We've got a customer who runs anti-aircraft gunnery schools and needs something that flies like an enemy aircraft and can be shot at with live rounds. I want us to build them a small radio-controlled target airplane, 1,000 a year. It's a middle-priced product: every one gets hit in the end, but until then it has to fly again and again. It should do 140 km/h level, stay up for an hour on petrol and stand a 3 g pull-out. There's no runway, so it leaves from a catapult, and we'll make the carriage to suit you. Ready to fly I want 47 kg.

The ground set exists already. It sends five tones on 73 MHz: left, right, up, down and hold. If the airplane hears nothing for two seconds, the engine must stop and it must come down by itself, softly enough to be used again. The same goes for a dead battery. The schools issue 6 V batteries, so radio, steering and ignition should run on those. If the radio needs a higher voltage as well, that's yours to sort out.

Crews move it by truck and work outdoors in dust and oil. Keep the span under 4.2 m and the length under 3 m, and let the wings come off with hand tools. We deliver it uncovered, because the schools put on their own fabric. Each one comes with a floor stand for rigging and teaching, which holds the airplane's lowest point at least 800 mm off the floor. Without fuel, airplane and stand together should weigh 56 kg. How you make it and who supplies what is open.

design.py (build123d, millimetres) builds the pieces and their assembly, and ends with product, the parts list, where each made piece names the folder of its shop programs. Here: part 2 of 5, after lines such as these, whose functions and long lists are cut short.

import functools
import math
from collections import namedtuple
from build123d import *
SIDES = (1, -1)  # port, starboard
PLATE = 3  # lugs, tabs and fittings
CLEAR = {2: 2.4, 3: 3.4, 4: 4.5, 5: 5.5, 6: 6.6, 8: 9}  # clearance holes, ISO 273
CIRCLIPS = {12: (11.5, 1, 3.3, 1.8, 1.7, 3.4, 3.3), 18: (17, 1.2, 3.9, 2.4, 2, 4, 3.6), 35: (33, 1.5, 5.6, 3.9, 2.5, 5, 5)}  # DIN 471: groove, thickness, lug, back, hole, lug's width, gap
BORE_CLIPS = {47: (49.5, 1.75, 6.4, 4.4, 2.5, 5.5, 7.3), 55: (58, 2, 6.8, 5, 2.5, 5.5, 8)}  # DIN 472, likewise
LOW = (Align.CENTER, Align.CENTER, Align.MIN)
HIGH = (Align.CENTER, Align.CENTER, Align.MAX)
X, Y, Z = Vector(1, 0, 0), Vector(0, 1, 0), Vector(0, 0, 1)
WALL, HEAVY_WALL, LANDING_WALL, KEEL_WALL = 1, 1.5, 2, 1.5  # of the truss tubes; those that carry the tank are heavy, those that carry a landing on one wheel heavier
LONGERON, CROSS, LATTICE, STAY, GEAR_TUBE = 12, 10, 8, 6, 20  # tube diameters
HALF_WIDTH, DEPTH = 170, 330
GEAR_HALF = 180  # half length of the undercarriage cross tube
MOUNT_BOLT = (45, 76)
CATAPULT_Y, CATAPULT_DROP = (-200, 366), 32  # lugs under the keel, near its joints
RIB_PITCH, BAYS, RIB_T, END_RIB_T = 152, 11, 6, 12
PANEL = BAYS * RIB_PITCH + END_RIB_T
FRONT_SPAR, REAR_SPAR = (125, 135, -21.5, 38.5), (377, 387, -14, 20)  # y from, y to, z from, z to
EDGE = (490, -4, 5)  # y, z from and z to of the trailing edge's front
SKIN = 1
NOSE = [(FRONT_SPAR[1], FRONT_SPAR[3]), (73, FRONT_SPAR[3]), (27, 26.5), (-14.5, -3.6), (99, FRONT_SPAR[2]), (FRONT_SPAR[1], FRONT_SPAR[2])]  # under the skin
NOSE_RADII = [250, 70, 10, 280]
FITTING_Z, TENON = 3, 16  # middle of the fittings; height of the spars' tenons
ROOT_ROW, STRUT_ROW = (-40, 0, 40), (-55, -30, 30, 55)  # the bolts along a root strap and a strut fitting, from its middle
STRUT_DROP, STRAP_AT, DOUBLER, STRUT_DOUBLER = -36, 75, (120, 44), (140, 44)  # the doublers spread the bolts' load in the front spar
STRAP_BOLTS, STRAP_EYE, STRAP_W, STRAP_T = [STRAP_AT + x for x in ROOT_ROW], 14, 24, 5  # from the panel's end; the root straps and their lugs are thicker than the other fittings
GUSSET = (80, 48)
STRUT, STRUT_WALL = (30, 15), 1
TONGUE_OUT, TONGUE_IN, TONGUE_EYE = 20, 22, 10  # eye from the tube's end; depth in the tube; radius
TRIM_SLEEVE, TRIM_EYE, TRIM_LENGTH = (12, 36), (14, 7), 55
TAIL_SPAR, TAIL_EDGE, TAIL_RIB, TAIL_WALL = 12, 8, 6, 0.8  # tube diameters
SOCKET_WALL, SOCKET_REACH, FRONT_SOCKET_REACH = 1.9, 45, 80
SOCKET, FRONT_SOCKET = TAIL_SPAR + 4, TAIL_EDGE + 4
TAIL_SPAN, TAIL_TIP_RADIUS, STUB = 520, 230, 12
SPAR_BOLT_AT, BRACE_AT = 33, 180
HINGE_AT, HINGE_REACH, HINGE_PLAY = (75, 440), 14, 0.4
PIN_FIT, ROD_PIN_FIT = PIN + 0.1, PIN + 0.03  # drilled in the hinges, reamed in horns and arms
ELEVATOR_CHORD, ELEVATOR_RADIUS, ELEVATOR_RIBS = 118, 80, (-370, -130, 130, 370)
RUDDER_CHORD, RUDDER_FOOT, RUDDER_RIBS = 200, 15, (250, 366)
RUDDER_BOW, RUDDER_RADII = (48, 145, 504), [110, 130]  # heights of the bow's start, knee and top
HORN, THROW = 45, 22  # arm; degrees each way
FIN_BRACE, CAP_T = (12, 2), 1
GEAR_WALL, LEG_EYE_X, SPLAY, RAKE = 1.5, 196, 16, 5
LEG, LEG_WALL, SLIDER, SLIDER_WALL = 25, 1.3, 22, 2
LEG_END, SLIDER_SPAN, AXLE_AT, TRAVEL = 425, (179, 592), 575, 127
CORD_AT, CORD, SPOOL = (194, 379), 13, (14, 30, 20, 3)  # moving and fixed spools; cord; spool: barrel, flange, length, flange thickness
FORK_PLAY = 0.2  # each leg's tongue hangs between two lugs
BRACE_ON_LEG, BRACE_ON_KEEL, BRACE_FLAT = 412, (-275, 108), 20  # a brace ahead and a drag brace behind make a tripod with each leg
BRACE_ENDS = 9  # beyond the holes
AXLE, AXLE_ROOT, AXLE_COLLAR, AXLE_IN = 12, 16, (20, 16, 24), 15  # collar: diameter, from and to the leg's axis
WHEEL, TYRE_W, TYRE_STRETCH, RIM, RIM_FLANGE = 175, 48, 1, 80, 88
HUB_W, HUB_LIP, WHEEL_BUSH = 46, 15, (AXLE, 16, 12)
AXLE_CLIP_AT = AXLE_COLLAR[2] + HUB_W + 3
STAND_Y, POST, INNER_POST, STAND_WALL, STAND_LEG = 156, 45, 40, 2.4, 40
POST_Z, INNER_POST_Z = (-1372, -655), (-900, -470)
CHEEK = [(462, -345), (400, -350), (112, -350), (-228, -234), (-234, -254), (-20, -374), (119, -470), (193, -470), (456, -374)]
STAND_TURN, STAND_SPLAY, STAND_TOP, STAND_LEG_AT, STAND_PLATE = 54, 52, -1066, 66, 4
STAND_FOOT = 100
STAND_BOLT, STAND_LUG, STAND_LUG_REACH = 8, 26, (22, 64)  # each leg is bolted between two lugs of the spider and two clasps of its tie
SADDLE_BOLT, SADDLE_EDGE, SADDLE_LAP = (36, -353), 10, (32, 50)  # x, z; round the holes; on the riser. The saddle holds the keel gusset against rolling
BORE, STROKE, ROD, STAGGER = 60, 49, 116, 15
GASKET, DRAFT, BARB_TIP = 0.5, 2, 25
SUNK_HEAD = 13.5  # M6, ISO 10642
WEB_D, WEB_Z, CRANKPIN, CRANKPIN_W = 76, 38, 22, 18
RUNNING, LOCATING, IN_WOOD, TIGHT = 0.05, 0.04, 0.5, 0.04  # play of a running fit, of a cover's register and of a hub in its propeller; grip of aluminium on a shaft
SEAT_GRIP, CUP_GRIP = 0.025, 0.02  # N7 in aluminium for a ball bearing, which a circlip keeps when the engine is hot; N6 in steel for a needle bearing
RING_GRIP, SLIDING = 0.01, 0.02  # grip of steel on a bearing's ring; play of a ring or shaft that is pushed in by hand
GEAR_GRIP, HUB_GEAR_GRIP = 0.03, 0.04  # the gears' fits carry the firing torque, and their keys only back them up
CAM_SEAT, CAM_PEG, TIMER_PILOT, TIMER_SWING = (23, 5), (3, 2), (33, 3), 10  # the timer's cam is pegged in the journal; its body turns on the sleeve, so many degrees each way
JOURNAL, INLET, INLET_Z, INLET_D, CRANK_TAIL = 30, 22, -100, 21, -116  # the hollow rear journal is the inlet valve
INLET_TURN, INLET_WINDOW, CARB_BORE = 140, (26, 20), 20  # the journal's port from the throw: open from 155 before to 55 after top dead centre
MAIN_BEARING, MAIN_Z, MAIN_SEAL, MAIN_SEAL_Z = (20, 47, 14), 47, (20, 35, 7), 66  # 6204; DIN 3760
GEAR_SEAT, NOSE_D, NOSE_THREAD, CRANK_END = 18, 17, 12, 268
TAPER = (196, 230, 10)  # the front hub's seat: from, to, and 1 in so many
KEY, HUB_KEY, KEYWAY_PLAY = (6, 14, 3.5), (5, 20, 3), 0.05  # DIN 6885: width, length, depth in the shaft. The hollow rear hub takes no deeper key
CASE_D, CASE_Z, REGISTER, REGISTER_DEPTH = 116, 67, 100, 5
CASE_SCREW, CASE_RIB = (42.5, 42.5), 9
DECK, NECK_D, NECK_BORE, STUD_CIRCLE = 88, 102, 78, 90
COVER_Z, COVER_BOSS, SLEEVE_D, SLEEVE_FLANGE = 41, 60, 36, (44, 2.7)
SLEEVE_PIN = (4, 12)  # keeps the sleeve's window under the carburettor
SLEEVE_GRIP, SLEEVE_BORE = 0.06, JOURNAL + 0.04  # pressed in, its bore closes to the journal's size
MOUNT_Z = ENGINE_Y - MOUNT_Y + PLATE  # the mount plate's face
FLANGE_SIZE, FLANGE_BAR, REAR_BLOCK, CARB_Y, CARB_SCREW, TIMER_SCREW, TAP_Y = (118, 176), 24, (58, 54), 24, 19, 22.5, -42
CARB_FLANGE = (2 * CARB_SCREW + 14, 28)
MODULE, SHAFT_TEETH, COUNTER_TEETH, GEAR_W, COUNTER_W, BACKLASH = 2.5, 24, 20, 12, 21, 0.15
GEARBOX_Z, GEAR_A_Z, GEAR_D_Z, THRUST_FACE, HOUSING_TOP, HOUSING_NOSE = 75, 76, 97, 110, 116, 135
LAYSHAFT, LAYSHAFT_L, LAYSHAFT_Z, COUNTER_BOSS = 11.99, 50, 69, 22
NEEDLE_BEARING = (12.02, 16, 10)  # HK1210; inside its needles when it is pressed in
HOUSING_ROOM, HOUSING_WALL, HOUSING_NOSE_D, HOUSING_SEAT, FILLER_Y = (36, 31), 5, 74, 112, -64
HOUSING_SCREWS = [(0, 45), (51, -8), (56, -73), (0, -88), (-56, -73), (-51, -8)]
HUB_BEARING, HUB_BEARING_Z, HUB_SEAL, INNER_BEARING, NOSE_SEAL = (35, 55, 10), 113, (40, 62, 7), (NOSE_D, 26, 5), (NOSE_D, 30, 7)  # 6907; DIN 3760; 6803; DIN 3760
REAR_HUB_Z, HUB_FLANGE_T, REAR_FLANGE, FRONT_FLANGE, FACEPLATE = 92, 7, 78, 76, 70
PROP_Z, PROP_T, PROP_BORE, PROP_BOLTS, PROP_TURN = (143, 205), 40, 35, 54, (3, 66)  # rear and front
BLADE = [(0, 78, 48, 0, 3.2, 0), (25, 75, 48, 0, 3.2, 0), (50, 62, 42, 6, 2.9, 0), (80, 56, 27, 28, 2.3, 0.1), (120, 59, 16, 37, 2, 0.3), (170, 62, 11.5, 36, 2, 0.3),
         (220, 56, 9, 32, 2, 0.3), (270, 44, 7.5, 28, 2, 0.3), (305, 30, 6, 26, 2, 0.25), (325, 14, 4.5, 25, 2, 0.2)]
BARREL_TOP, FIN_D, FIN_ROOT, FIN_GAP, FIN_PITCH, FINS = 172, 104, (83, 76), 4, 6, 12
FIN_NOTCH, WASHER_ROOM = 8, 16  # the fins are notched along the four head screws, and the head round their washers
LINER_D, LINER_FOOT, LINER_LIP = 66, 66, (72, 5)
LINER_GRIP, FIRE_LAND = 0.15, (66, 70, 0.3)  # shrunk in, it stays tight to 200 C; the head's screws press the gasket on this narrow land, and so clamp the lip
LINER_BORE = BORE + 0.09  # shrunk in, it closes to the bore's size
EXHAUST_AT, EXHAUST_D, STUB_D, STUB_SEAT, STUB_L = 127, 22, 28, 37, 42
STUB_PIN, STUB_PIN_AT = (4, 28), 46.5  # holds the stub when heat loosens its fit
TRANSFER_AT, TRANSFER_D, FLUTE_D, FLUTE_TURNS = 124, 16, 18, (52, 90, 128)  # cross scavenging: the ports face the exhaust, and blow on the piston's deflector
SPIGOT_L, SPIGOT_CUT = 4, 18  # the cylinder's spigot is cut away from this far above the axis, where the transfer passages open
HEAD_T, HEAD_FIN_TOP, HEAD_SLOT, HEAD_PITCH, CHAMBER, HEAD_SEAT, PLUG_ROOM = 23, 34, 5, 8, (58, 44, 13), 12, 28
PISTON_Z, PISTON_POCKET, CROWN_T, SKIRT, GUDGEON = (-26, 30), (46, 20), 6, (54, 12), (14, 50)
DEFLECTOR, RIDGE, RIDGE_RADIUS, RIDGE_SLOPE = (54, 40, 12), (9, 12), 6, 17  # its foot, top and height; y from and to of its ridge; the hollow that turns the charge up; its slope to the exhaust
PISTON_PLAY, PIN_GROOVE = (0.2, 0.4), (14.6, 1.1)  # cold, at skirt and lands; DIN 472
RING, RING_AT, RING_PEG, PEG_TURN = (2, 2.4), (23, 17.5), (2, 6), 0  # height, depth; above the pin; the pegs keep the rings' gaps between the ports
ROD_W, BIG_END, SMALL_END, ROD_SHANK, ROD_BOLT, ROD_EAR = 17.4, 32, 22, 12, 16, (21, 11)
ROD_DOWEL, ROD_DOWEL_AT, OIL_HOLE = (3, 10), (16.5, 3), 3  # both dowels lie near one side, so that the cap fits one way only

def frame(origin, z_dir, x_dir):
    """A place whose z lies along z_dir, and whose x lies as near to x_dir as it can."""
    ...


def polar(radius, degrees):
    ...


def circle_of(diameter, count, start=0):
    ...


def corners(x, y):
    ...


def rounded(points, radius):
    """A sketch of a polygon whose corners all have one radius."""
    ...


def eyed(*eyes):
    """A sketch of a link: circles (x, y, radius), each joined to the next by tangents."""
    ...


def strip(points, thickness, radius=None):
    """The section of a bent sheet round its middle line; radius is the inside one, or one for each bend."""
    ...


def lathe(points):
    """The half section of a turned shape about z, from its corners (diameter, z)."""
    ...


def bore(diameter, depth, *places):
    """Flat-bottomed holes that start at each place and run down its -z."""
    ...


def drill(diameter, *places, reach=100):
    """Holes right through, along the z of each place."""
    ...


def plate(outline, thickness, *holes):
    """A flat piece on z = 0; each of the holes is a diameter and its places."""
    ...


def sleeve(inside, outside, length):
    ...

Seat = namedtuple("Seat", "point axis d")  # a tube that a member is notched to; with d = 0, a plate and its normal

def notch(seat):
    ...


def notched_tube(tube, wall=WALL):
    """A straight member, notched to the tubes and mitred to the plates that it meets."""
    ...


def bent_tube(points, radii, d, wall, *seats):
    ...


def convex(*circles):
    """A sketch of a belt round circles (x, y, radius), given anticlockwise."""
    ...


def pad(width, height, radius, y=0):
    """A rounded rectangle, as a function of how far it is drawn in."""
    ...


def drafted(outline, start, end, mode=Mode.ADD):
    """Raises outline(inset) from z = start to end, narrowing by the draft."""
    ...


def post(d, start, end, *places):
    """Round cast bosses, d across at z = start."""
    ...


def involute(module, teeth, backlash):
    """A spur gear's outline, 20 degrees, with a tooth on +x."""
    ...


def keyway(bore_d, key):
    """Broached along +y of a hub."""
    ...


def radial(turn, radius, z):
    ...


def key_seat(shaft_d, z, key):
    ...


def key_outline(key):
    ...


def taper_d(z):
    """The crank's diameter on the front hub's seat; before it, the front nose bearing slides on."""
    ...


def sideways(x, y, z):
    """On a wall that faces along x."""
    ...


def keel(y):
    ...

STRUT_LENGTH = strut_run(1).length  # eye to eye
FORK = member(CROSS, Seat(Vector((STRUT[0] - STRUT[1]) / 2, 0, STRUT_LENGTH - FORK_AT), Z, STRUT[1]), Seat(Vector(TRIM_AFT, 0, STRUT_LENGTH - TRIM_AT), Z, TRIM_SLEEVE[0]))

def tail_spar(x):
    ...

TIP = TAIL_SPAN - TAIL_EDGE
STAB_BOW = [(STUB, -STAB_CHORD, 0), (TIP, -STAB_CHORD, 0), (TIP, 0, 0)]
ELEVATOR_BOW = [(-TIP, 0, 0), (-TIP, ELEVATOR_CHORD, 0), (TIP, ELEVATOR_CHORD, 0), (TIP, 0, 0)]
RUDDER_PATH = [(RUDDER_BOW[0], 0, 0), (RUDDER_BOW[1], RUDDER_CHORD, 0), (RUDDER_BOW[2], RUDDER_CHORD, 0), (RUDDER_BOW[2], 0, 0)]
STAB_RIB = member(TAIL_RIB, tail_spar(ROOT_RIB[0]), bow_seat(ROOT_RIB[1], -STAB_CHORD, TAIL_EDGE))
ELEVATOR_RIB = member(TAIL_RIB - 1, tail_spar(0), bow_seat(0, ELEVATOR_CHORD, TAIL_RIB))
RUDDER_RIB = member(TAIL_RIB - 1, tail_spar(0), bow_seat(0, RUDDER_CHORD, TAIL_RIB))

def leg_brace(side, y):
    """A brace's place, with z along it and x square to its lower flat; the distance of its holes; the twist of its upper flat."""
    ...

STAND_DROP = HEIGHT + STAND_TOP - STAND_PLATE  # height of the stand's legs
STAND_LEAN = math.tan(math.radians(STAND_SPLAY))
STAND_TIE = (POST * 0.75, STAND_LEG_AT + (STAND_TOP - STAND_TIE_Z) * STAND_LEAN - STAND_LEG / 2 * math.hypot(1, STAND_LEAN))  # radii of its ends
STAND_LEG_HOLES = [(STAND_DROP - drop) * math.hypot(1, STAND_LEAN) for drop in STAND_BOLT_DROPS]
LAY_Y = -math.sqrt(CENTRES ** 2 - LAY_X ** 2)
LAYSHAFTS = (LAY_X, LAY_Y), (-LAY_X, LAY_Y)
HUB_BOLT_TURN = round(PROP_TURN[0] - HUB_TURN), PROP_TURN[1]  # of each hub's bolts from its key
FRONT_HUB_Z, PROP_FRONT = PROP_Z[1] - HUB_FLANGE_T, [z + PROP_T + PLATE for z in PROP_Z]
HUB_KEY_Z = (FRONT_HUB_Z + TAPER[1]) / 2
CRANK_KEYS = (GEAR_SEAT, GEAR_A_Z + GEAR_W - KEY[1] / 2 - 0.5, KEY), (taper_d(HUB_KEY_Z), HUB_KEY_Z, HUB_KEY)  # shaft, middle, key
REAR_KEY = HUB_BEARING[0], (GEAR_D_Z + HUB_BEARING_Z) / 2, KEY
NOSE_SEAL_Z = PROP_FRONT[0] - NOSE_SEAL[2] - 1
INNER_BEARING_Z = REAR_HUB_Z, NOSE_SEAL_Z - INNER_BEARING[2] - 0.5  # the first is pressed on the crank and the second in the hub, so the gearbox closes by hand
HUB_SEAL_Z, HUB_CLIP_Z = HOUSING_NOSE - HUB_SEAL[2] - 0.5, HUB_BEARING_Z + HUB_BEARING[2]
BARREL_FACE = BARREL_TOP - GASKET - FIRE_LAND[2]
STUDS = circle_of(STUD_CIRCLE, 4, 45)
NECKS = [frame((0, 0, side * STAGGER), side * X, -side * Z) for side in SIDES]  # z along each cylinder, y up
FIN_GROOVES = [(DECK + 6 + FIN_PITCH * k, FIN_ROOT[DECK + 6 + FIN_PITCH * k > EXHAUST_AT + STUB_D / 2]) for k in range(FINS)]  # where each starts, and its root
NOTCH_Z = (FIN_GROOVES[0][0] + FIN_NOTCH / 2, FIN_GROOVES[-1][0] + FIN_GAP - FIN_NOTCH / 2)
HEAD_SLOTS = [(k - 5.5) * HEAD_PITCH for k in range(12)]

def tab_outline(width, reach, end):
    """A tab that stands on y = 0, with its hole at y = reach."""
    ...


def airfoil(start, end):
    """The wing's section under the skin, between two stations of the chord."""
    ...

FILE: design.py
def make_end_rib():
    with BuildPart() as rib:
        extrude(airfoil(0, EDGE[0]), END_RIB_T, dir=Z)
        with BuildSketch():
            with Locations(((FRONT_SPAR[0] + FRONT_SPAR[1] + STRAP_T) / 2, FITTING_Z), ((REAR_SPAR[0] + REAR_SPAR[1] - STRAP_T) / 2, FITTING_Z)):
                RectangleRounded(FRONT_SPAR[1] - FRONT_SPAR[0] + STRAP_T + 0.2, TENON + 6, 3)  # mortise for tenon and strap
        extrude(amount=END_RIB_T, mode=Mode.SUBTRACT)
    return rib.part


def make_nose_skin():
    with BuildPart() as skin:
        with BuildSketch(Plane.YZ):
            with BuildLine():
                FilletPolyline(*NOSE, radius=NOSE_RADII)
                offset(amount=SKIN, side=Side.RIGHT)
            make_face()
        extrude(amount=PANEL, dir=X)
    return skin.part


def make_wing_gusset():
    return plate(Polygon((0, 0), (GUSSET[0], 0), (GUSSET[0], 4), (4, GUSSET[1]), (0, GUSSET[1]), align=None), PLATE)


def make_spar_doubler():
    return plate(RectangleRounded(*DOUBLER, 6), PLATE, (CLEAR[5], [(x, 0) for x in ROOT_ROW]))


def make_strut_doubler():
    return plate(RectangleRounded(*STRUT_DOUBLER, 6), PLATE, (CLEAR[5], [(x, 0) for x in STRUT_ROW]))


def make_root_strap():
    with BuildSketch() as outline:
        add(eyed((-STRAP_EYE, 0, TENON / 2), (END_RIB_T + 2, 0, TENON / 2), (STRAP_BOLTS[0], 0, STRAP_W / 2), (STRAP_BOLTS[-1], 0, STRAP_W / 2)))
    return plate(outline.sketch, STRAP_T, (CLEAR[6], [(-STRAP_EYE, 0)]), (CLEAR[5], [(x, 0) for x in STRAP_BOLTS]))


def make_strut_fitting():
    drop = STRUT_DROP - FITTING_Z
    with BuildSketch() as outline:
        SlotCenterToCenter(STRUT_ROW[-1] - STRUT_ROW[0], STRAP_W)
        add(eyed((0, -4, 15), (0, drop, TONGUE_EYE)))
    return plate(outline.sketch, PLATE, (CLEAR[6], [(0, drop)]), (CLEAR[5], [(x, 0) for x in STRUT_ROW]))


def make_wing_strut():
    with BuildPart() as strut:
        with BuildSketch(Plane.XY.offset(TONGUE_OUT)):
            SlotOverall(*STRUT)
            SlotOverall(*(size - 2 * STRUT_WALL for size in STRUT), mode=Mode.SUBTRACT)
        extrude(amount=STRUT_LENGTH - 2 * TONGUE_OUT)
    return strut.part


def tongue(inside, shoulder, out=TONGUE_OUT):
    """An eye at the origin, whose stem goes along x into the end of a tube."""
    with BuildSketch() as outline:
        Circle(TONGUE_EYE)
        Polygon((0, -TONGUE_EYE), (out, -shoulder / 2), (out, shoulder / 2), (0, TONGUE_EYE), align=None)
        Rectangle(out + TONGUE_IN, inside, align=(Align.MIN, Align.CENTER))
    return plate(outline.sketch, PLATE, (CLEAR[6], [(0, 0)]))


def make_strut_tongue():
    return tongue(STRUT[1] - 2 * STRUT_WALL - 0.2, 2 * TONGUE_EYE)


def make_strut_fork():
    return notched_tube(FORK)


def make_trim_sleeve():
    return sleeve(6, *TRIM_SLEEVE)  # tapped M6


def make_trim_screw():
    with BuildPart() as screw:  # eye bolt, DIN 444
        Cylinder(TRIM_EYE[0] / 2, TRIM_EYE[1], rotation=(0, 90, 0))
        Cylinder(3, TRIM_LENGTH, align=HIGH)
        drill(6.1, Rot(0, 90, 0))
    return screw.part


# Tail


def cross_tube(d, wall, start, end, holes=(), seat=None):
    """A straight tube along x, with bolt holes along z."""
    with BuildPart() as tube:
        with BuildSketch(Plane.YZ.offset(start)):
            Circle(d / 2)
            Circle(d / 2 - wall, mode=Mode.SUBTRACT)
        extrude(amount=end - start)
        for x in holes:
            drill(4.2, (x, 0))
        if seat:
            notch(seat)
    return tube.part


def make_rear_socket():
    return cross_tube(SOCKET, SOCKET_WALL, -SOCKET_REACH, SOCKET_REACH, (-SPAR_BOLT_AT, SPAR_BOLT_AT))


def make_front_socket():
    return cross_tube(FRONT_SOCKET, SOCKET_WALL, -FRONT_SOCKET_REACH, FRONT_SOCKET_REACH)


def make_fin_socket():
    return cross_tube(SOCKET, SOCKET_WALL, SOCKET / 4, SOCKET_REACH, (SPAR_BOLT_AT,), Seat(Vector(), Z, SOCKET))


def make_fin_front_socket():
    return cross_tube(FRONT_SOCKET, SOCKET_WALL, FRONT_SOCKET / 4, FRONT_SOCKET_REACH, (), Seat(Vector(), Z, FRONT_SOCKET))


def make_stabilizer_spar():
    return cross_tube(TAIL_SPAR, TAIL_WALL, STUB, TAIL_SPAN, (SPAR_BOLT_AT, BRACE_AT))


def make_stabilizer_bow():
    return bent_tube(STAB_BOW, TAIL_TIP_RADIUS, TAIL_EDGE, TAIL_WALL, tail_spar(TIP))


def make_stabilizer_rib():
    return notched_tube(STAB_RIB, TAIL_WALL)


def make_elevator_spar():
    return cross_tube(TAIL_SPAR, TAIL_WALL, -TAIL_SPAN, TAIL_SPAN)


def make_elevator_bow():
    return bent_tube(ELEVATOR_BOW, ELEVATOR_RADIUS, TAIL_RIB, TAIL_WALL, tail_spar(TIP), tail_spar(-TIP))


def make_elevator_rib():
    return notched_tube(ELEVATOR_RIB, TAIL_WALL)


def make_rudder_spar():
    return cross_tube(TAIL_SPAR, TAIL_WALL, RUDDER_FOOT, TIP)


def make_rudder_bow():
    return bent_tube(RUDDER_PATH, RUDDER_RADII, TAIL_RIB, TAIL_WALL, tail_spar(RUDDER_BOW[0]), tail_spar(RUDDER_BOW[2]))


def make_rudder_rib():
    return notched_tube(RUDDER_RIB, TAIL_WALL)


def make_spar_cap():
    return plate(Circle(TAIL_SPAR / 2), CAP_T)


def make_hinge_lug():
    with BuildSketch() as outline:
        add(eyed((0, 0, 9), (HINGE_REACH, 0, 6)))
        Rectangle(20, 20, align=(Align.MAX, Align.CENTER), mode=Mode.SUBTRACT)
        Circle(TAIL_SPAR / 2, mode=Mode.SUBTRACT)
    return plate(outline.sketch, PLATE, (PIN_FIT, [(HINGE_REACH, 0)]))


def make_control_horn():
    return plate(eyed((0, 0, 9.5), (-HINGE_REACH, HORN, 5.5)), PLATE, (TAIL_SPAR + 0.1, [(0, 0)]), (ROD_PIN_FIT, [(-HINGE_REACH, HORN)]))


def make_fin_brace():
    width, thickness = FIN_BRACE
    face = (TAIL_SPAR + thickness) / 2
    with BuildPart() as brace:
        extrude(Plane.XZ * strip([(face, BRACE_AT + 8), (face, BRACE_AT - 13), (BRACE_AT - 13, face), (BRACE_AT + 8, face)], thickness), width / 2, dir=Y, both=True)
        drill(CLEAR[4], (BRACE_AT, 0, face), Location((face, 0, BRACE_AT), (0, 90, 0)), reach=5)
    return brace.part


# Undercarriage


def make_leg_lug():
    return tongue(math.sqrt((GEAR_TUBE - 2 * GEAR_WALL) ** 2 - (3 * PLATE + FORK_PLAY) ** 2) - 0.2, GEAR_TUBE, LEG_EYE_X - GEAR_HALF)


def make_leg_tongue():
    return tongue(math.sqrt((LEG - 2 * LEG_WALL) ** 2 - PLATE ** 2) - 0.2, LEG)


def make_leg_tube():
    with BuildPart() as tube:
        with BuildSketch(Plane.XY.offset(-LEG_END)):
            Circle(LEG / 2)
            Circle(LEG / 2 - LEG_WALL, mode=Mode.SUBTRACT)
        extrude(amount=LEG_END - TONGUE_OUT)
        with BuildSketch(Plane.XZ):
            with Locations((0, TRAVEL / 2 - CORD_AT[0])):
                SlotCenterToCenter(TRAVEL, 8.2, rotation=90)
        extrude(amount=LEG, both=True, mode=Mode.SUBTRACT)
    return tube.part


AXLE_PLACE = Pos(0, 0, -AXLE_AT) * Rot(0, 90 + SPLAY, 0)


def make_leg_slider():
    with BuildPart() as tube:
        with BuildSketch(Plane.XY.offset(-SLIDER_SPAN[1])):
            Circle(SLIDER / 2)
            Circle(SLIDER / 2 - SLIDER_WALL, mode=Mode.SUBTRACT)
        extrude(amount=SLIDER_SPAN[1] - SLIDER_SPAN[0])
        drill(8.1, Location((0, 0, -CORD_AT[0]), (90, 0, 0)))
        drill(AXLE_ROOT, AXLE_PLACE)
    return tube.part


def make_slider_cap():
    return plate(Circle(SLIDER / 2), CAP_T)


def make_axle():
    (collar, start, end), tip, journal, (groove, clip, *_) = AXLE_COLLAR, AXLE_CLIP_AT + 5, AXLE - 0.06, CIRCLIPS[AXLE]
    with BuildPart() as axle:
        revolve(lathe([(0, -AXLE_IN), (AXLE_ROOT - 1.1, -AXLE_IN), (AXLE_ROOT - 0.1, 0.5 - AXLE_IN), (AXLE_ROOT - 0.1, start), (collar, start), (collar, end), (journal, end), (journal, AXLE_CLIP_AT), (groove, AXLE_CLIP_AT),
                       (groove, AXLE_CLIP_AT + clip + 0.1), (journal, AXLE_CLIP_AT + clip + 0.1), (journal, tip - 1), (journal - 2, tip), (0, tip)]), Axis.Z)
    return axle.part


def make_cord_spool():
    barrel, flange, length, thick = SPOOL
    with BuildPart() as spool:
        revolve(lathe([(0, 0), (barrel, 0), (barrel, length - thick), (flange, length - thick), (flange, length), (0, length)]), Axis.Z)
        Hole(4.1)
    return spool.part


def make_shock_cord():
    half, radius = (CORD_AT[1] - CORD_AT[0]) / 2, (SPOOL[0] + CORD) / 2
    with BuildPart() as ring:
        with BuildLine() as line:
            for end in (1, -1):
                Line((-end * half, -end * radius), (end * half, -end * radius))
                CenterArc((end * half, 0), radius, -90 * end, 180)
        with BuildSketch(Plane((-half, -radius, 0), z_dir=X)):
            Circle(CORD / 2)
        sweep(path=line.wire())
    return ring.part


def flattened_brace(side, y):
    _, length, twist = leg_brace(side, y)
    thick, wide, blend = 2 * WALL, math.pi * (CROSS - WALL) / 2 + WALL, 1.2 * CROSS
    with BuildPart() as brace:
        for end in (Pos(0, 0, -BRACE_ENDS), Pos(0, 0, length + BRACE_ENDS) * Rot(0, 0, twist) * Rot(180, 0, 0)):
            with BuildSketch(Plane(end)):
                SlotOverall(wide, thick, rotation=90)
            extrude(amount=BRACE_FLAT)
            with BuildSketch(Plane(end).offset(BRACE_FLAT)):
                SlotOverall(wide, thick, rotation=90)
            with BuildSketch(Plane(end).offset(BRACE_FLAT + blend)):
                SlotOverall(CROSS + 0.02, CROSS, rotation=90)
            loft()
            drill(CLEAR[5], end * Location((0, 0, BRACE_ENDS), (0, 90, 0)))
        with BuildSketch(Plane.XY.offset(BRACE_FLAT + blend - BRACE_ENDS)):
            Circle(CROSS / 2 - 0.02)
            Circle(CROSS / 2 - WALL, mode=Mode.SUBTRACT)
        extrude(amount=length - 2 * (BRACE_FLAT + blend - BRACE_ENDS))
    return brace.part


def make_leg_brace_left():
    return flattened_brace(1, BRACE_ON_KEEL[0])


def make_leg_brace_right():
    return flattened_brace(-1, BRACE_ON_KEEL[0])


def make_drag_brace_left():
    return flattened_brace(1, BRACE_ON_KEEL[1])


def make_drag_brace_right():
    return flattened_brace(-1, BRACE_ON_KEEL[1])


def make_wheel_hub():
    half, boss = HUB_W / 2, 26
    side = [(RIM, HUB_LIP), (RIM_FLANGE, HUB_LIP), (RIM_FLANGE, HUB_LIP + 2), (boss + 6, HUB_LIP + 4), (boss, half), (WHEEL_BUSH[1] + 1, half), (WHEEL_BUSH[1], half - 0.5)]
    with BuildPart() as hub:
        revolve(lathe(side + [(d, -z) for d, z in side[::-1]]), Axis.Z)
    return hub.part


def make_tyre():
    with BuildPart() as tyre:
        with BuildSketch(Plane.XZ):
            with Locations(((WHEEL - TYRE_W) / 2, 0)):
                Circle(TYRE_W / 2)
                Circle(TYRE_W / 2 - 7, mode=Mode.SUBTRACT)
            with Locations((RIM / 2 - TYRE_STRETCH, 0)):
                Rectangle(7, 2 * HUB_LIP, align=(Align.MIN, Align.CENTER))  # bead
            with Locations((RIM_FLANGE / 2, HUB_LIP + 10), (RIM_FLANGE / 2, -HUB_LIP - 10), (RIM / 2 - TYRE_STRETCH, 0)):
                Rectangle(20, 20, align=(Align.MAX, Align.CENTER), mode=Mode.SUBTRACT)
        revolve(axis=Axis.Z)
    return tyre.part


# Display stand


def square_tube(size, start, end, *cuts):
    """A square tube along z; each of the cuts is a plane, whose upper side stays."""
    with BuildPart() as tube:
        with BuildSketch(Plane.XY.offset(start)):
            RectangleRounded(size, size, STAND_WALL + 1)
            RectangleRounded(size - 2 * STAND_WALL, size - 2 * STAND_WALL, 1, mode=Mode.SUBTRACT)
        extrude(amount=end - start)
        for plane in cuts:
            split(bisect_by=plane)
    return tube.part


def make_stand_post():
    return square_tube(POST, *POST_Z)


def make_stand_riser():
    return square_tube(INNER_POST, *INNER_POST_Z)


def make_stand_leg():
    length, up = STAND_DROP * math.hypot(1, STAND_LEAN), Vector(STAND_LEAN, 0, 1)
    with BuildPart() as leg:
        add(square_tube(STAND_LEG, -STAND_LEG, length + STAND_LEG, Plane((0, 0, 0), z_dir=up), Plane((0, 0, length), z_dir=-up)))
        drill(CLEAR[STAND_BOLT], *(frame((0, 0, z), Y, X) for z in STAND_LEG_HOLES))
    return leg.part


def make_stand_lug(reach):
    return plate(tab_outline(STAND_LUG, reach, STAND_LUG / 2), STAND_PLATE, (CLEAR[STAND_BOLT], [(0, reach)]))


def make_stand_tie():
    return square_tube(STAND_LEG, STAND_TIE[0], STAND_TIE[1] + STAND_LEG, Plane((0, 0, STAND_TIE[1]), z_dir=(-STAND_LEAN, 0, -1)))


def make_stand_spider():
    with BuildSketch() as outline:
        Circle(POST)
        with PolarLocations(STAND_LEG_AT - 6, 3, STAND_TURN):
            RectangleRounded(100, STAND_LEG + 14, 4)
        RectangleRounded(POST + 0.2, POST + 0.2, STAND_WALL + 1, mode=Mode.SUBTRACT)
    return plate(outline.sketch, STAND_PLATE)


def make_stand_foot():
    return plate(Circle(STAND_FOOT / 2), STAND_PLATE)


def make_cradle_cheek():
    with BuildSketch() as outline:
        add(rounded(CHEEK, 5))
        with Locations((STAND_Y, INNER_POST_Z[1])):
            Rectangle(INNER_POST - 2 * STAND_WALL - 0.2, 80)  # tongue in the riser
    holes = [keel(y).point - X.cross(keel(y).axis) * CATAPULT_DROP for y in CATAPULT_Y]
    return plate(outline.sketch, STAND_PLATE, (CLEAR[6], [(p.Y, p.Z) for p in holes]))


def make_cradle_saddle():
    (x, z), (wide, lap), seat = SADDLE_BOLT, SADDLE_LAP, INNER_POST_Z[1]
    half = [(wide / 2, seat - lap), (wide / 2, seat - 10), (x + SADDLE_EDGE, z - SADDLE_EDGE), (x + SADDLE_EDGE, z + SADDLE_EDGE)]
    with BuildSketch() as outline:
        add(rounded(half + [(-x, z) for x, z in half[::-1]], 6))
        with Locations((0, seat - 0.2)):
            Rectangle(PLATE + 2 * STAND_PLATE + 0.2, DEPTH, align=(Align.CENTER, Align.MIN), mode=Mode.SUBTRACT)  # astride the cheeks
    return plate(outline.sketch, STAND_PLATE, (CLEAR[6], [(x, z), (-x, z)]))


# Engine


def crank_section(stock=0):
    """The crankshaft as turned between centres; stock is left on what is ground."""
    groove, clip, *_ = CIRCLIPS[GEAR_SEAT]
    ground, clip_z, ring_z, (start, end, _) = 2 * stock, GEAR_A_Z + GEAR_W, REAR_HUB_Z + INNER_BEARING[2], TAPER
    cam = INLET if stock else CAM_SEAT[0] - RING_GRIP
    journal, main, seat, ring, nose, tip = (d + ground for d in (JOURNAL - RUNNING, MAIN_BEARING[0] + RING_GRIP, GEAR_SEAT, NOSE_D + RING_GRIP, taper_d(start), taper_d(end)))
    return [(INLET, -WEB_Z + 20), (INLET, CRANK_TAIL + CAM_SEAT[1]), (cam, CRANK_TAIL + CAM_SEAT[1]), (cam, CRANK_TAIL),
            (journal - ground - 1, CRANK_TAIL), (journal, CRANK_TAIL + 0.5 + stock), (journal, -WEB_Z), (WEB_D, -WEB_Z), (WEB_D, WEB_Z), (26, WEB_Z), (26, MAIN_Z), (main, MAIN_Z),
            (main, GEAR_A_Z - 0.4 - stock), (main - ground - 0.8, GEAR_A_Z), (seat, GEAR_A_Z), (seat, clip_z), (groove, clip_z), (groove, clip_z + clip + 0.1), (seat, clip_z + clip + 0.1), (seat, REAR_HUB_Z),
            (ring, REAR_HUB_Z), (ring, ring_z), (nose, ring_z + 1), (nose, start), (tip, end - 3 * stock), (NOSE_THREAD, end + 2), (NOSE_THREAD, CRANK_END - 1), (NOSE_THREAD - 2, CRANK_END), (0, CRANK_END), (0, -WEB_Z + 20)]


def make_crankshaft():
    with BuildPart() as crank:
        revolve(lathe(crank_section()), Axis.Z)
        for side in SIDES:
            with Locations((0, 0, side * STAGGER)):
                Cylinder(WEB_D, CRANKPIN_W, mode=Mode.SUBTRACT)
            with Locations((side * STROKE / 2, 0, side * STAGGER)):
                Cylinder((CRANKPIN - RUNNING) / 2, CRANKPIN_W)
        bore(INLET_D, JOURNAL / 2, frame((*polar(JOURNAL / 2, INLET_TURN), INLET_Z), polar(1, INLET_TURN), Z))
        for d, z, key in CRANK_KEYS:
            extrude(key_seat(d, z, key) * key_outline(key), key[0], mode=Mode.SUBTRACT)
        with BuildSketch(Plane((0, 0, CRANK_TAIL), x_dir=Z, z_dir=Y)):
            SlotCenterToCenter(2 * CAM_PEG[1], CAM_PEG[0])  # for the cam's peg
        extrude(amount=JOURNAL, mode=Mode.SUBTRACT)
    return crank.part


def case_section():
    with BuildSketch() as section:
        Circle(CASE_D / 2)
        for x, y in corners(*CASE_SCREW):
            add(eyed((x, y, CASE_RIB), (x, y / 2, CASE_RIB + 1)))
    return section.sketch


def crankcase_blank(stock=0):
    with BuildPart() as case:
        extrude(case_section(), CASE_Z - GASKET + stock, dir=Z, both=True)
        with Locations(*NECKS):
            Cylinder(NECK_D / 2, DECK - GASKET + stock, align=LOW)
    return case.part


def make_crankcase():
    ends = [frame((0, 0, side * (CASE_Z - GASKET)), side * Z, X) for side in SIDES]
    decks = [neck * Pos(0, 0, DECK - GASKET) for neck in NECKS]
    with BuildPart() as case:
        add(crankcase_blank())
        drill(REGISTER, (0, 0))
        bore(NECK_BORE + 2, DECK, *(deck * Pos(0, 0, -2 * REGISTER_DEPTH) for deck in decks))
        bore(NECK_BORE, 2 * REGISTER_DEPTH, *decks)
        bore(6, 16.5, *(end * Pos(*place) for end in ends for place in corners(*CASE_SCREW)))  # tapped M6
        bore(6, 16.5, *(deck * Pos(*place) for deck in decks for place in STUDS))  # tapped M6
    return case.part


def register(start, end, stock):
    """A cover's spigot in the crankcase: as cast, or as machined."""
    if stock:
        post(REGISTER + 2 * stock, start, end)
    else:
        d, lead = REGISTER - LOCATING, math.copysign(0.5, end - start)
        revolve(lathe([(0, start), (d, start), (d, end - lead), (d - 1, end), (0, end)]), Axis.Z)


def rear_cover_blank(stock=0):
    wide, high = FLANGE_SIZE
    with BuildPart() as cover:
        drafted(pad(wide, high, 12), stock - CASE_Z, MOUNT_Z + 2)
        for side in SIDES:
            drafted(pad(wide - 3, FLANGE_BAR - 3, 10, side * MOUNT_BOLT[1]), MOUNT_Z + 2, MOUNT_Z - stock)
        drafted(pad(*REAR_BLOCK, 5), MOUNT_Z + 2, CRANK_TAIL - stock)
        register(stock - CASE_Z, REGISTER_DEPTH - CASE_Z, stock)
        post(COVER_BOSS - 8, REGISTER_DEPTH - CASE_Z, stock - COVER_Z)
    return cover.part


CARB_PAD = frame((0, CARB_Y, INLET_Z), Y, X)
SLEEVE_LOCK = radial(0, JOURNAL / 2 + 1 + SLEEVE_PIN[1], INLET_Z)
TIMER_PAD = frame((0, 0, CRANK_TAIL), -Z, X)


def inlet_window():
    with BuildSketch() as window:
        SlotOverall(*INLET_WINDOW)
    extrude(CARB_PAD * window.sketch, CARB_Y - JOURNAL / 4 + 1, dir=-Y, mode=Mode.SUBTRACT)


def make_rear_cover():
    with BuildPart() as cover:
        add(rear_cover_blank())
        with Locations(CARB_PAD * Pos(0, 3)):
            Box(2 * REAR_BLOCK[0], 34, 10, align=LOW, mode=Mode.SUBTRACT)
        drill(SLEEVE_D, (0, 0), reach=200)
        drill(CLEAR[6], *corners(*CASE_SCREW))
        bore(11, 10, *(frame((x, y, MOUNT_Z - 3), -Z, X) for x, y in corners(*CASE_SCREW)))
        drill(8, *corners(*MOUNT_BOLT))  # tapped M8
        drill(10, (0, TAP_Y))  # tapped M10 x 1
        bore(18, 4, frame((0, TAP_Y, MOUNT_Z - 1), -Z, X))
        inlet_window()
        drill(SLEEVE_PIN[0], SLEEVE_LOCK, reach=SLEEVE_PIN[1])
        bore(5, 8, *(CARB_PAD * Pos(side * CARB_SCREW, 0) for side in SIDES))  # tapped M5
        bore(4, 8, *(TIMER_PAD * Pos(side * TIMER_SCREW, 0) for side in SIDES))  # tapped M4
    return cover.part


def make_main_sleeve():
    (flange, thick), outside, pilot, end = SLEEVE_FLANGE, SLEEVE_D + SLEEVE_GRIP, TIMER_PILOT[0] - RUNNING, CRANK_TAIL - TIMER_PILOT[1]
    with BuildPart() as bush:
        revolve(lathe([(SLEEVE_BORE, end), (pilot - 0.6, end), (pilot, end + 0.3), (pilot, CRANK_TAIL), (SLEEVE_D - 1, CRANK_TAIL), (outside, CRANK_TAIL + 1), (outside, -COVER_Z), (flange, -COVER_Z),
                       (flange, thick - COVER_Z), (SLEEVE_BORE + 1.6, thick - COVER_Z), (SLEEVE_BORE, thick - COVER_Z - 0.8)]), Axis.Z)
        inlet_window()
        bore(SLEEVE_PIN[0] + 0.1, JOURNAL / 2 + 1, SLEEVE_LOCK)
    return bush.part

def front_cover_outline(inset=0):
    (x, y), (low_x, low_y), (_, bottom) = CASE_SCREW, *HOUSING_SCREWS[2:4]
    circles = [(0, 0, CASE_D / 2 + 2), (x, y, CASE_RIB + 1), (0, 0, CASE_D / 2 + 2), (-x, y, CASE_RIB + 1), (0, 0, CASE_D / 2 + 2), (-low_x, low_y, 9), (0, bottom, 9), (low_x, low_y, 9)]
    return convex(*[(x, y, r - inset) for x, y, r in circles])


def front_cover_blank(stock=0):
    with BuildPart() as cover:
        drafted(front_cover_outline, GEARBOX_Z + stock, CASE_Z - stock)
        register(CASE_Z - stock, CASE_Z - REGISTER_DEPTH, stock)
        post(COVER_BOSS, CASE_Z - REGISTER_DEPTH, COVER_Z - stock)
    return cover.part


def clip_groove(bore_d):
    groove, thickness, *_ = BORE_CLIPS[bore_d]
    return groove, thickness + 0.1


def make_front_cover():
    with BuildPart() as cover:
        add(front_cover_blank())
        drill(MAIN_SEAL[1], (0, 0))
        bore(MAIN_BEARING[1] - SEAT_GRIP, 20, (0, 0, MAIN_Z + MAIN_BEARING[2]))
        bore(*clip_groove(MAIN_BEARING[1]), (0, 0, MAIN_Z))
        bore(LAYSHAFT - TIGHT, GEARBOX_Z - LAYSHAFT_Z, *((x, y, GEARBOX_Z) for x, y in LAYSHAFTS))
        with Locations(Plane.XY.offset(GEARBOX_Z)):
            with Locations(*corners(*CASE_SCREW)):
                CounterSinkHole(CLEAR[6] / 2, SUNK_HEAD / 2, counter_sink_angle=90)
        drill(5, *HOUSING_SCREWS)  # tapped M5
    return cover.part


def housing_outline(inset=0, wall=HOUSING_WALL):
    return convex((0, 0, HOUSING_ROOM[0] + wall - inset), *[(x, y, HOUSING_ROOM[1] + wall - inset) for x, y in LAYSHAFTS[::-1]])


def housing_lug(x, y):
    """Round one of the housing's screws, and into its wall."""
    inner = Vector(x, y) + (Vector(0, LAY_Y / 2) - Vector(x, y)).normalized() * 10
    return lambda inset: convex((x, y, 8 - inset), (inner.X, inner.Y, 10 - inset))


def gear_housing_blank(stock=0):
    face = GEARBOX_Z + GASKET - stock
    with BuildPart() as housing:
        drafted(housing_outline, face, HOUSING_TOP)
        for place in HOUSING_SCREWS:
            drafted(housing_lug(*place), face, HOUSING_TOP)
        post(HOUSING_NOSE_D, HOUSING_TOP, HOUSING_NOSE + stock)
        drafted(lambda inset: convex((0, FILLER_Y, 11 - inset), (*LAYSHAFTS[0], 12 - inset), (0, -20, 12 - inset), (*LAYSHAFTS[1], 12 - inset)), HOUSING_TOP, HOUSING_TOP + 7)
        drafted(lambda inset: housing_outline(inset, 0), face, THRUST_FACE + 1, Mode.SUBTRACT)
        post(COUNTER_BOSS + 2, THRUST_FACE + 1, THRUST_FACE - stock, *LAYSHAFTS)
    return housing.part


def make_gear_housing():
    with BuildPart() as housing:
        add(gear_housing_blank())
        drill(HUB_BEARING[1] - 5, (0, 0), reach=200)
        bore(HUB_BEARING[1] - SEAT_GRIP, HOUSING_NOSE - HUB_BEARING_Z, (0, 0, HOUSING_NOSE))
        bore(*clip_groove(HUB_BEARING[1]), (0, 0, HUB_CLIP_Z + clip_groove(HUB_BEARING[1])[1]))
        bore(HUB_SEAL[1], HOUSING_NOSE - HUB_SEAL_Z, (0, 0, HOUSING_NOSE))
        bore(LAYSHAFT + 1.5 * SLIDING, 12, *((x, y, LAYSHAFT_Z + LAYSHAFT_L + 1) for x, y in LAYSHAFTS))
        drill(CLEAR[5], *HOUSING_SCREWS, reach=200)
        bore(10, HOUSING_TOP + 1 - HOUSING_SEAT, *((x, y, HOUSING_TOP + 1) for x, y in HOUSING_SCREWS))
        drill(8, (0, FILLER_Y), reach=200)  # tapped M8
    return housing.part


def make_case_gasket():
    return plate(case_section(), GASKET, (REGISTER + 0.4, [(0, 0)]), (CLEAR[6], corners(*CASE_SCREW)))


def make_housing_gasket():
    with BuildSketch() as outline:
        add(housing_outline())
        add([housing_lug(*place)(0) for place in HOUSING_SCREWS])
        add(housing_outline(0, 0), mode=Mode.SUBTRACT)
    return plate(outline.sketch, GASKET, (CLEAR[5], HOUSING_SCREWS))


def make_base_gasket():
    return plate(Circle(NECK_D / 2), GASKET, (NECK_BORE + 0.4, [(0, 0)]), (CLEAR[6], STUDS))


def make_carburettor_gasket():
    return plate(SlotOverall(*CARB_FLANGE), GASKET, (CARB_BORE, [(0, 0)]), (CLEAR[5], [(side * CARB_SCREW, 0) for side in SIDES]))


def make_head_gasket():
    return plate(Circle(NECK_D / 2), GASKET, (FIRE_LAND[0] - 1, [(0, 0)]), (CLEAR[6], STUDS))


def cylinder_section():
    top, (lip, thick), spigot = BARREL_FACE, LINER_LIP, NECK_BORE - RUNNING
    grooves = [point for z, root in FIN_GROOVES for point in ((FIN_D, z), (root, z), (root, z + FIN_GAP), (FIN_D, z + FIN_GAP))]
    return [(LINER_D, DECK - SPIGOT_L), (spigot - 1, DECK - SPIGOT_L), (spigot, DECK - SPIGOT_L + 0.5), (spigot, DECK), (FIN_D, DECK), *grooves, (FIN_D, top), (lip + 0.2, top), (lip + 0.2, top - thick), (LINER_D + 1, top - thick), (LINER_D, top - thick - 0.5)]


def spigot_relief():
    with BuildSketch(Plane.XY.offset(DECK)) as relief:
        with Locations((0, SPIGOT_CUT)):
            RectangleRounded(STUD_CIRCLE, 24, 9, align=(Align.CENTER, Align.MIN))
    return relief.sketch


def make_cylinder():
    with BuildPart() as jacket:
        revolve(lathe(cylinder_section()), Axis.Z)
        bore(FLUTE_D, DECK, *((*polar(BORE / 2, turn), TRANSFER_AT + TRANSFER_D / 2) for turn in FLUTE_TURNS))
        extrude(spigot_relief(), SPIGOT_L, dir=-Z, mode=Mode.SUBTRACT)
        bore(EXHAUST_D, FIN_D / 2, radial(-90, FIN_D / 2, EXHAUST_AT))
        bore(STUB_D, FIN_D / 2 - STUB_SEAT, radial(-90, FIN_D / 2, EXHAUST_AT))
        drill(CLEAR[6], *STUDS, reach=200)
        for x, y in STUDS:
            with BuildSketch(Plane((x, y, sum(NOTCH_Z) / 2), x_dir=Z, z_dir=(x, y, 0))):
                SlotCenterToCenter(NOTCH_Z[1] - NOTCH_Z[0], FIN_NOTCH)
            extrude(amount=FIN_D / 2, mode=Mode.SUBTRACT)
        bore(*STUB_PIN, frame((0, -STUB_PIN_AT, DECK), -Z, X))
    return jacket.part


def liner_section(stock=0):
    top, (lip, thick), (start, end, proud), outside, inside = BARREL_FACE, LINER_LIP, FIRE_LAND, LINER_D + LINER_GRIP, LINER_BORE - 2 * stock
    return [(BORE + 2, LINER_FOOT), (outside - 1, LINER_FOOT), (outside, LINER_FOOT + 1), (outside, top - thick), (lip, top - thick), (lip, top), (end + 1, top), (end, top + proud), (start, top + proud),
            (start - 1, top), (inside, top), (inside, LINER_FOOT + 2 + 2 * stock)]


def make_cylinder_liner():
    with BuildPart() as liner:
        revolve(lathe(liner_section()), Axis.Z)
        bore(EXHAUST_D, LINER_D / 2, radial(-90, LINER_D / 2 + 1, EXHAUST_AT))
        bore(TRANSFER_D, 12, *(radial(turn, LINER_D / 2 + 1, TRANSFER_AT) for turn in FLUTE_TURNS))
    return liner.part


def make_exhaust_stub():
    with BuildPart() as stub:
        revolve(lathe([(EXHAUST_D + 2, 0), (STUB_D - 1, 0), (STUB_D + 0.05, 0.8), (STUB_D + 0.05, STUB_L), (EXHAUST_D + 2, STUB_L)]), Axis.Z)
        bore(STUB_PIN[0] + 0.2, STUB_D / 2, radial(180, STUB_D / 2 + 1, STUB_PIN_AT - STUB_SEAT))
    return stub.part


def head_section():
    wide, narrow, deep = CHAMBER
    return [(wide, 0), (FIN_D, 0), (FIN_D, HEAD_FIN_TOP - 8), (FIN_D - 10, HEAD_FIN_TOP), (0, HEAD_FIN_TOP), (0, deep), (narrow, deep)]


def make_cylinder_head():
    with BuildPart() as head:
        revolve(lathe(head_section()), Axis.Z)
        with Locations(*[(0, y, HEAD_T) for y in HEAD_SLOTS]):
            Box(2 * FIN_D, HEAD_SLOT, HEAD_FIN_TOP, align=LOW, mode=Mode.SUBTRACT)
        bore(PLUG_ROOM, HEAD_FIN_TOP - HEAD_T, (0, 0, HEAD_FIN_TOP))
        drill(14, (0, 0))  # tapped M14 x 1.25
        drill(CLEAR[6], *STUDS)
        with BuildSketch(Plane.XY.offset(HEAD_SEAT)):
            for x, y in STUDS:
                SlotCenterPoint((1.5 * x, 1.5 * y), (x, y), WASHER_ROOM)
        extrude(amount=HEAD_FIN_TOP, mode=Mode.SUBTRACT)
    return head.part


RIDGE_Z = PISTON_Z[1] + DEFLECTOR[2]


def piston_section():
    (skirt, crown), (outside, land), root = PISTON_Z, (BORE - play for play in PISTON_PLAY), BORE - 2 * RING[1] - 0.4
    grooves = [point for z, below in zip(RING_AT[::-1], (outside, land)) for point in ((below, z), (root, z), (root, z + RING[0] + 0.15), (land, z + RING[0] + 0.15))]
    return [(0, skirt + SKIRT[1]), (SKIRT[0], skirt + SKIRT[1]), (SKIRT[0], skirt), (outside, skirt), *grooves, (land, crown - 0.5), (land - 1, crown),
            (DEFLECTOR[0], crown), (DEFLECTOR[1], RIDGE_Z), (0, RIDGE_Z)]


PEGS = [radial(PEG_TURN, BORE / 2 - 0.5, z + RING[0] / 2 + 0.07) for z in RING_AT]
PIN_CLIPS = [frame((side * (GUDGEON[1] / 2 + 0.1), 0, 0), side * X, Y) for side in SIDES]


def make_piston():
    with BuildPart() as piston:
        revolve(lathe(piston_section()), Axis.Z)
        with BuildSketch(Plane.XY.offset(PISTON_Z[0])):
            SlotOverall(*PISTON_POCKET, rotation=90)
        extrude(amount=PISTON_Z[1] - PISTON_Z[0] - CROWN_T, mode=Mode.SUBTRACT)
        with BuildSketch(Plane.YZ):
            Polygon((-BORE / 2, RIDGE_Z - (BORE / 2 + RIDGE[0]) * math.tan(math.radians(RIDGE_SLOPE))), (RIDGE[0], RIDGE_Z), (-BORE / 2, RIDGE_Z), align=None)
            with Locations((RIDGE[1], PISTON_Z[1])):
                RectangleRounded(BORE, BORE, RIDGE_RADIUS, align=(Align.MIN, Align.MIN))
        extrude(amount=BORE, both=True, mode=Mode.SUBTRACT)
        drill(GUDGEON[0], Rot(0, 90, 0))
        bore(*PIN_GROOVE, *(clip * Pos(0, 0, PIN_GROOVE[1]) for clip in PIN_CLIPS))
        bore(*RING_PEG, *PEGS)
    return piston.part


def make_piston_ring():
    with BuildPart() as ring:
        add(sleeve(BORE - 2 * RING[1], BORE - 0.04, RING[0]))
        with Locations(radial(PEG_TURN, BORE / 2, 0)):
            Box(10, RING_PEG[0] + 0.3, 10, mode=Mode.SUBTRACT)
    return ring.part


def make_gudgeon_pin():
    with BuildPart() as pin:
        add(make_dowel(GUDGEON[0] - 0.01, GUDGEON[1]))
        drill(8, (0, 0))
    return pin.part


def make_pin_circlip():
    with BuildSketch() as outline:  # DIN 472
        Circle(PIN_GROOVE[0] / 2)
        with Locations((0, -0.4)):
            Circle(PIN_GROOVE[0] / 2 - 1.5, mode=Mode.SUBTRACT)
        with Locations(*[(side * 3, -4.4) for side in SIDES]):
            Circle(1.8)
        Rectangle(2.8, PIN_GROOVE[0], align=(Align.CENTER, Align.MAX), mode=Mode.SUBTRACT)
    return plate(outline.sketch, 1, (1.7, [(side * 3, -4.4) for side in SIDES]))


ROD_BOLTS = [Location((0, side * ROD_BOLT, ROD_W / 2), (0, 90, 0)) for side in SIDES]
ROD_DOWELS, CAP_DOWELS = ([frame((0, side * ROD_DOWEL_AT[0], z), -X, Y) for side in SIDES] for z in (ROD_DOWEL_AT[1], ROD_W - ROD_DOWEL_AT[1]))


def big_end(shank):
    """Half of the big end's outline, on the side of +x; with the shank and small end, or without."""
    (ear, thick), back = ROD_EAR, BIG_END / 2
    half = [(0, ear), (thick, ear), (thick, ROD_BOLT - 6), (back + 2, ROD_SHANK / 2)]
    with BuildSketch() as outline:
        Polygon(*half[::-1], *[(x, -y) for x, y in half], align=None)
        if shank:
            Rectangle(ROD, ROD_SHANK, align=(Align.MIN, Align.CENTER))
            with Locations((ROD, 0)):
                Circle(SMALL_END / 2)
        fillet([v for v in outline.vertices() if 0 < abs(v.Y) < ROD_BOLT], 4)
    return outline.sketch


def make_connecting_rod():
    with BuildPart() as rod:
        extrude(big_end(True), ROD_W, dir=Z)
        drill(CRANKPIN, (0, 0))
        drill(GUDGEON[0] + 0.03, (ROD, 0))
        drill(CLEAR[4], *ROD_BOLTS, reach=20)
        bore(ROD_DOWEL[0] + SLIDING, ROD_DOWEL[1] / 2 + 1.5, *ROD_DOWELS)
        bore(OIL_HOLE, SMALL_END / 2, sideways(ROD + SMALL_END / 2, 0, ROD_W / 2))
    return rod.part


def make_rod_cap():
    with BuildPart() as cap:
        extrude(big_end(False), ROD_W, dir=Z)
        drill(CRANKPIN, (0, 0))
        drill(4, *ROD_BOLTS, reach=20)  # tapped M4
        bore(ROD_DOWEL[0], ROD_DOWEL[1] / 2 + 1, *CAP_DOWELS)
        drill(OIL_HOLE, sideways(BIG_END / 2, 0, ROD_W / 2))
    return cap.part


def shaft_gear(bore_d, boss=0):
    with BuildPart() as gear:
        extrude(involute(MODULE, SHAFT_TEETH, BACKLASH), GEAR_W, dir=Z)
        if boss:
            Cylinder(bore_d / 2 + 4, GEAR_W + boss, align=LOW)
        drill(bore_d, (0, 0))
        keyway(bore_d, KEY)
    return gear.part


def make_crank_gear():
    return shaft_gear(GEAR_SEAT - GEAR_GRIP)


def make_hub_gear():
    return shaft_gear(HUB_BEARING[0] - HUB_GEAR_GRIP, HUB_BEARING_Z - GEAR_D_Z - GEAR_W)


COUNTER_L = THRUST_FACE - GEARBOX_Z - 0.4


def make_counter_gear():
    with BuildPart() as gear:
        extrude(involute(MODULE, COUNTER_TEETH, BACKLASH), COUNTER_W, dir=Z)
        Cylinder(COUNTER_BOSS / 2, COUNTER_L, align=LOW)
        drill(NEEDLE_BEARING[1] - CUP_GRIP, (0, 0))
    return gear.part


def layshaft_section(stock=0):
    d = LAYSHAFT + 2 * stock
    return [(0, 0), (LAYSHAFT - 1, 0), (d, 0.5 + stock), (d, LAYSHAFT_L - 1 - stock), (LAYSHAFT - 2, LAYSHAFT_L), (0, LAYSHAFT_L)]


def make_layshaft():
    with BuildPart() as shaft:
        revolve(lathe(layshaft_section()), Axis.Z)
    return shaft.part


def rear_hub_section(stock=0):
    (groove, clip, *_), (_, ring, narrow), (rear, front), end = CIRCLIPS[HUB_BEARING[0]], INNER_BEARING, INNER_BEARING_Z, PROP_FRONT[0]
    seat, loose, tight, seal, flange_z, land, through = HUB_BEARING[0] + RING_GRIP + 2 * stock, ring + SLIDING, ring - RING_GRIP, NOSE_SEAL[1], PROP_Z[0] - HUB_FLANGE_T, HUB_SEAL[0], NOSE_D + 4
    return [(loose + 1, rear), (HUB_BEARING[0] - 1, rear), (seat, rear + 0.5 + stock), (seat, GEAR_D_Z - clip - 0.1), (groove, GEAR_D_Z - clip - 0.1), (groove, GEAR_D_Z), (seat, GEAR_D_Z), (seat, HUB_CLIP_Z),
            (land - 1, HUB_CLIP_Z), (land, HUB_CLIP_Z + 1), (land, flange_z), (REAR_FLANGE - 2, flange_z), (REAR_FLANGE, flange_z + 1), (REAR_FLANGE, PROP_Z[0]), (PROP_BORE - IN_WOOD, PROP_Z[0]),
            (PROP_BORE - IN_WOOD, end - 0.5), (PROP_BORE - IN_WOOD - 1, end), (seal + 1, end), (seal, end - 0.5), (seal, NOSE_SEAL_Z), (tight + 1, NOSE_SEAL_Z), (tight, front + narrow), (tight, front), (through, front),
            (through, rear + narrow + 0.5), (loose, rear + narrow + 0.5), (loose, rear + 0.5)]


def make_rear_hub():
    with BuildPart() as hub:
        revolve(lathe(rear_hub_section()), Axis.Z)
        drill(6, *circle_of(PROP_BOLTS, 6, HUB_BOLT_TURN[0]), reach=200)  # tapped M6
        extrude(key_seat(*REAR_KEY) * key_outline(KEY), KEY[0], mode=Mode.SUBTRACT)
    return hub.part


def front_hub_section():
    """The nose nut draws it up the taper, which carries the torque."""
    end, mouth, through = PROP_FRONT[1], taper_d(FRONT_HUB_Z + 0.3), NOSE_THREAD + 1
    return [(mouth + 0.6, FRONT_HUB_Z), (FRONT_FLANGE - 2, FRONT_HUB_Z), (FRONT_FLANGE, FRONT_HUB_Z + 1), (FRONT_FLANGE, PROP_Z[1]), (PROP_BORE - IN_WOOD, PROP_Z[1]), (PROP_BORE - IN_WOOD, end - 0.5), (PROP_BORE - IN_WOOD - 1, end),
            (through, end), (through, TAPER[0] + (taper_d(TAPER[0]) - through) * TAPER[2]), (mouth, FRONT_HUB_Z + 0.3)]


def make_front_hub():
    with BuildPart() as hub:
        revolve(lathe(front_hub_section()), Axis.Z)
        drill(6, *circle_of(PROP_BOLTS, 6, HUB_BOLT_TURN[1]), reach=300)  # tapped M6
        keyway(taper_d(HUB_KEY_Z), HUB_KEY)
    return hub.part


def make_faceplate():
    return plate(Circle(FACEPLATE / 2), PLATE, (PROP_BORE + 0.2, [(0, 0)]), (CLEAR[6], circle_of(PROP_BOLTS, 6)))


def blade_section(r, chord, thickness, twist, fullness, taper, hand):
    """One section of a propeller, across x; r is negative on the second blade."""
    lead, points = hand * math.copysign(1, r), []
    for k in range(20):
        c, s = polar(1, 18 * k)
        size = (abs(c) ** fullness + abs(s) ** fullness) ** (-1 / fullness)
        points.append(Vector(0, chord / 2 * c * size, thickness / 2 * s * size * (1 + taper * lead * c)).rotate(Axis.X, lead * twist) + (r, 0, PROP_T / 2))
    return Wire([Edge.make_spline(half, parameters=list(range(11))) for half in (points[:11], points[10:] + points[:1])])


def blades(hand):
    return Solid.make_loft([blade_section(*row, hand) for row in [(-r, *rest) for r, *rest in BLADE[:0:-1]] + BLADE])


def propeller(hand):
    with BuildPart() as prop:
        add(blades(hand))
        Box(4 * BLADE[-1][0], 200, PROP_T, align=LOW, mode=Mode.INTERSECT)
        with Locations(Plane.XY.offset(PROP_T), Plane.XY.reverse()):
            CounterSinkHole(PROP_BORE / 2, PROP_BORE / 2 + 1, counter_sink_angle=90)
        drill(6.2, *circle_of(PROP_BOLTS, 6))
    return prop.part


def make_front_propeller():
    return propeller(1)


def make_rear_propeller():
    return propeller(-1)


# Bought parts of the engine


@functools.cache
def make_bearing(inside, outside, width):
    """A ball bearing's inner ring, and its outer ring with the balls."""
    middle = inside + 0.32 * (outside - inside)
    return sleeve(inside, middle, width), sleeve(middle + 0.1, outside, width)


def make_lip_seal(inside, outside, width):
    with BuildPart() as seal:
        revolve(lathe([(inside, 1), (inside + 3, 0), (inside + 3, width - 2), (outside - 3, width - 2), (outside - 3, 0), (outside, 0), (outside, width), (inside + 1, width)]), Axis.Z)
    return seal.part


@functools.cache
def make_circlip(shaft):
    groove, thickness, lug, back, hole, wide, gap = CIRCLIPS[shaft]
    inner, across, hanging = groove / 2, (gap + wide) / 2, (Align.CENTER, Align.MAX)
    with BuildSketch() as outline:
        with Locations((0, 0.2 * back)):
            Circle(inner + 0.8 * back)
        with Locations((-across, -0.6 * inner), (across, -0.6 * inner)):
            Rectangle(wide, inner + lug, align=hanging)
        Circle(inner + lug, mode=Mode.INTERSECT)
        Circle(inner, mode=Mode.SUBTRACT)
        Rectangle(gap, inner + 2 * lug, align=hanging, mode=Mode.SUBTRACT)
        fillet(outline.vertices(), 0.15 * back)
    return plate(outline.sketch, thickness, (hole, [(side * across, -math.sqrt((inner + lug - hole) ** 2 - across ** 2)) for side in SIDES]))


def make_bore_circlip(bore_d):
    groove, thickness, lug, back, hole, wide, gap = BORE_CLIPS[bore_d]
    outer, across, hanging = groove / 2, (gap + wide) / 2, (Align.CENTER, Align.MAX)
    lug_y = -math.sqrt((outer - lug) ** 2 - across ** 2)
    with BuildSketch() as outline:
        Circle(outer)
        with Locations((0, -0.2 * back)):
            Circle(outer - 0.8 * back, mode=Mode.SUBTRACT)
        with Locations((-across, lug_y), (across, lug_y)):
            Rectangle(wide, outer, align=hanging)
        Circle(outer, mode=Mode.INTERSECT)
        Rectangle(gap, groove, align=hanging, mode=Mode.SUBTRACT)
        fillet(outline.vertices(), 0.15 * back)
    return plate(outline.sketch, thickness, (hole, [(side * across, lug_y - hole) for side in SIDES]))


def make_key(key):
    return plate(key_outline(key), key[0])


def make_dowel(d, length):
    with BuildPart() as pin:
        Cylinder(d / 2, length, align=LOW)
        chamfer(pin.edges().filter_by(GeomType.CIRCLE), 0.1 * d)
    return pin.part


def make_sunk_screw(length):
    with BuildPart() as screw:  # M6, ISO 10642
        revolve(lathe([(0, -length), (6, -length), (6, -3.72), (SUNK_HEAD - 0.06, 0), (0, 0)]), Axis.Z)
        with BuildSketch():
            RegularPolygon(2, 6, major_radius=False)
        extrude(amount=-2.5, mode=Mode.SUBTRACT)
    return screw.part


def make_spark_plug():
    with BuildPart() as plug:  # M14 x 1.25
        revolve(lathe([(0, -11), (2, -11), (2, -9.5), (14, -9.5), (14, 0), (19, 0), (19, 15), (13, 17), (12, 34), (10, 38), (5, 38), (6, 45), (0, 45)]), Axis.Z)
        with BuildSketch(Plane.XY.offset(6)):
            RegularPolygon(10.4, 6, major_radius=False)
        extrude(amount=8)
    return plug.part


def make_carburettor():
    with BuildPart() as carb:
        with BuildSketch():
            SlotOverall(*CARB_FLANGE)
        extrude(amount=6)
        revolve(lathe([(0, 0), (26, 0), (26, 50), (32, 60), (0, 60)]), Axis.Z)
        with Locations(frame((0, 0, 32), Y, X)):
            Cylinder(7, 26, align=LOW)  # needle valve
            Cylinder(3, 42, align=LOW)  # fuel nipple
        revolve(lathe([(0, 0), (CARB_BORE, 0), (18, 32), (29, 60), (0, 60)]), Axis.Z, mode=Mode.SUBTRACT)
        bore(3, 42, frame((0, 42, 32), Y, X))
        drill(CLEAR[5], (CARB_SCREW, 0), (-CARB_SCREW, 0), reach=10)
    return carb.part
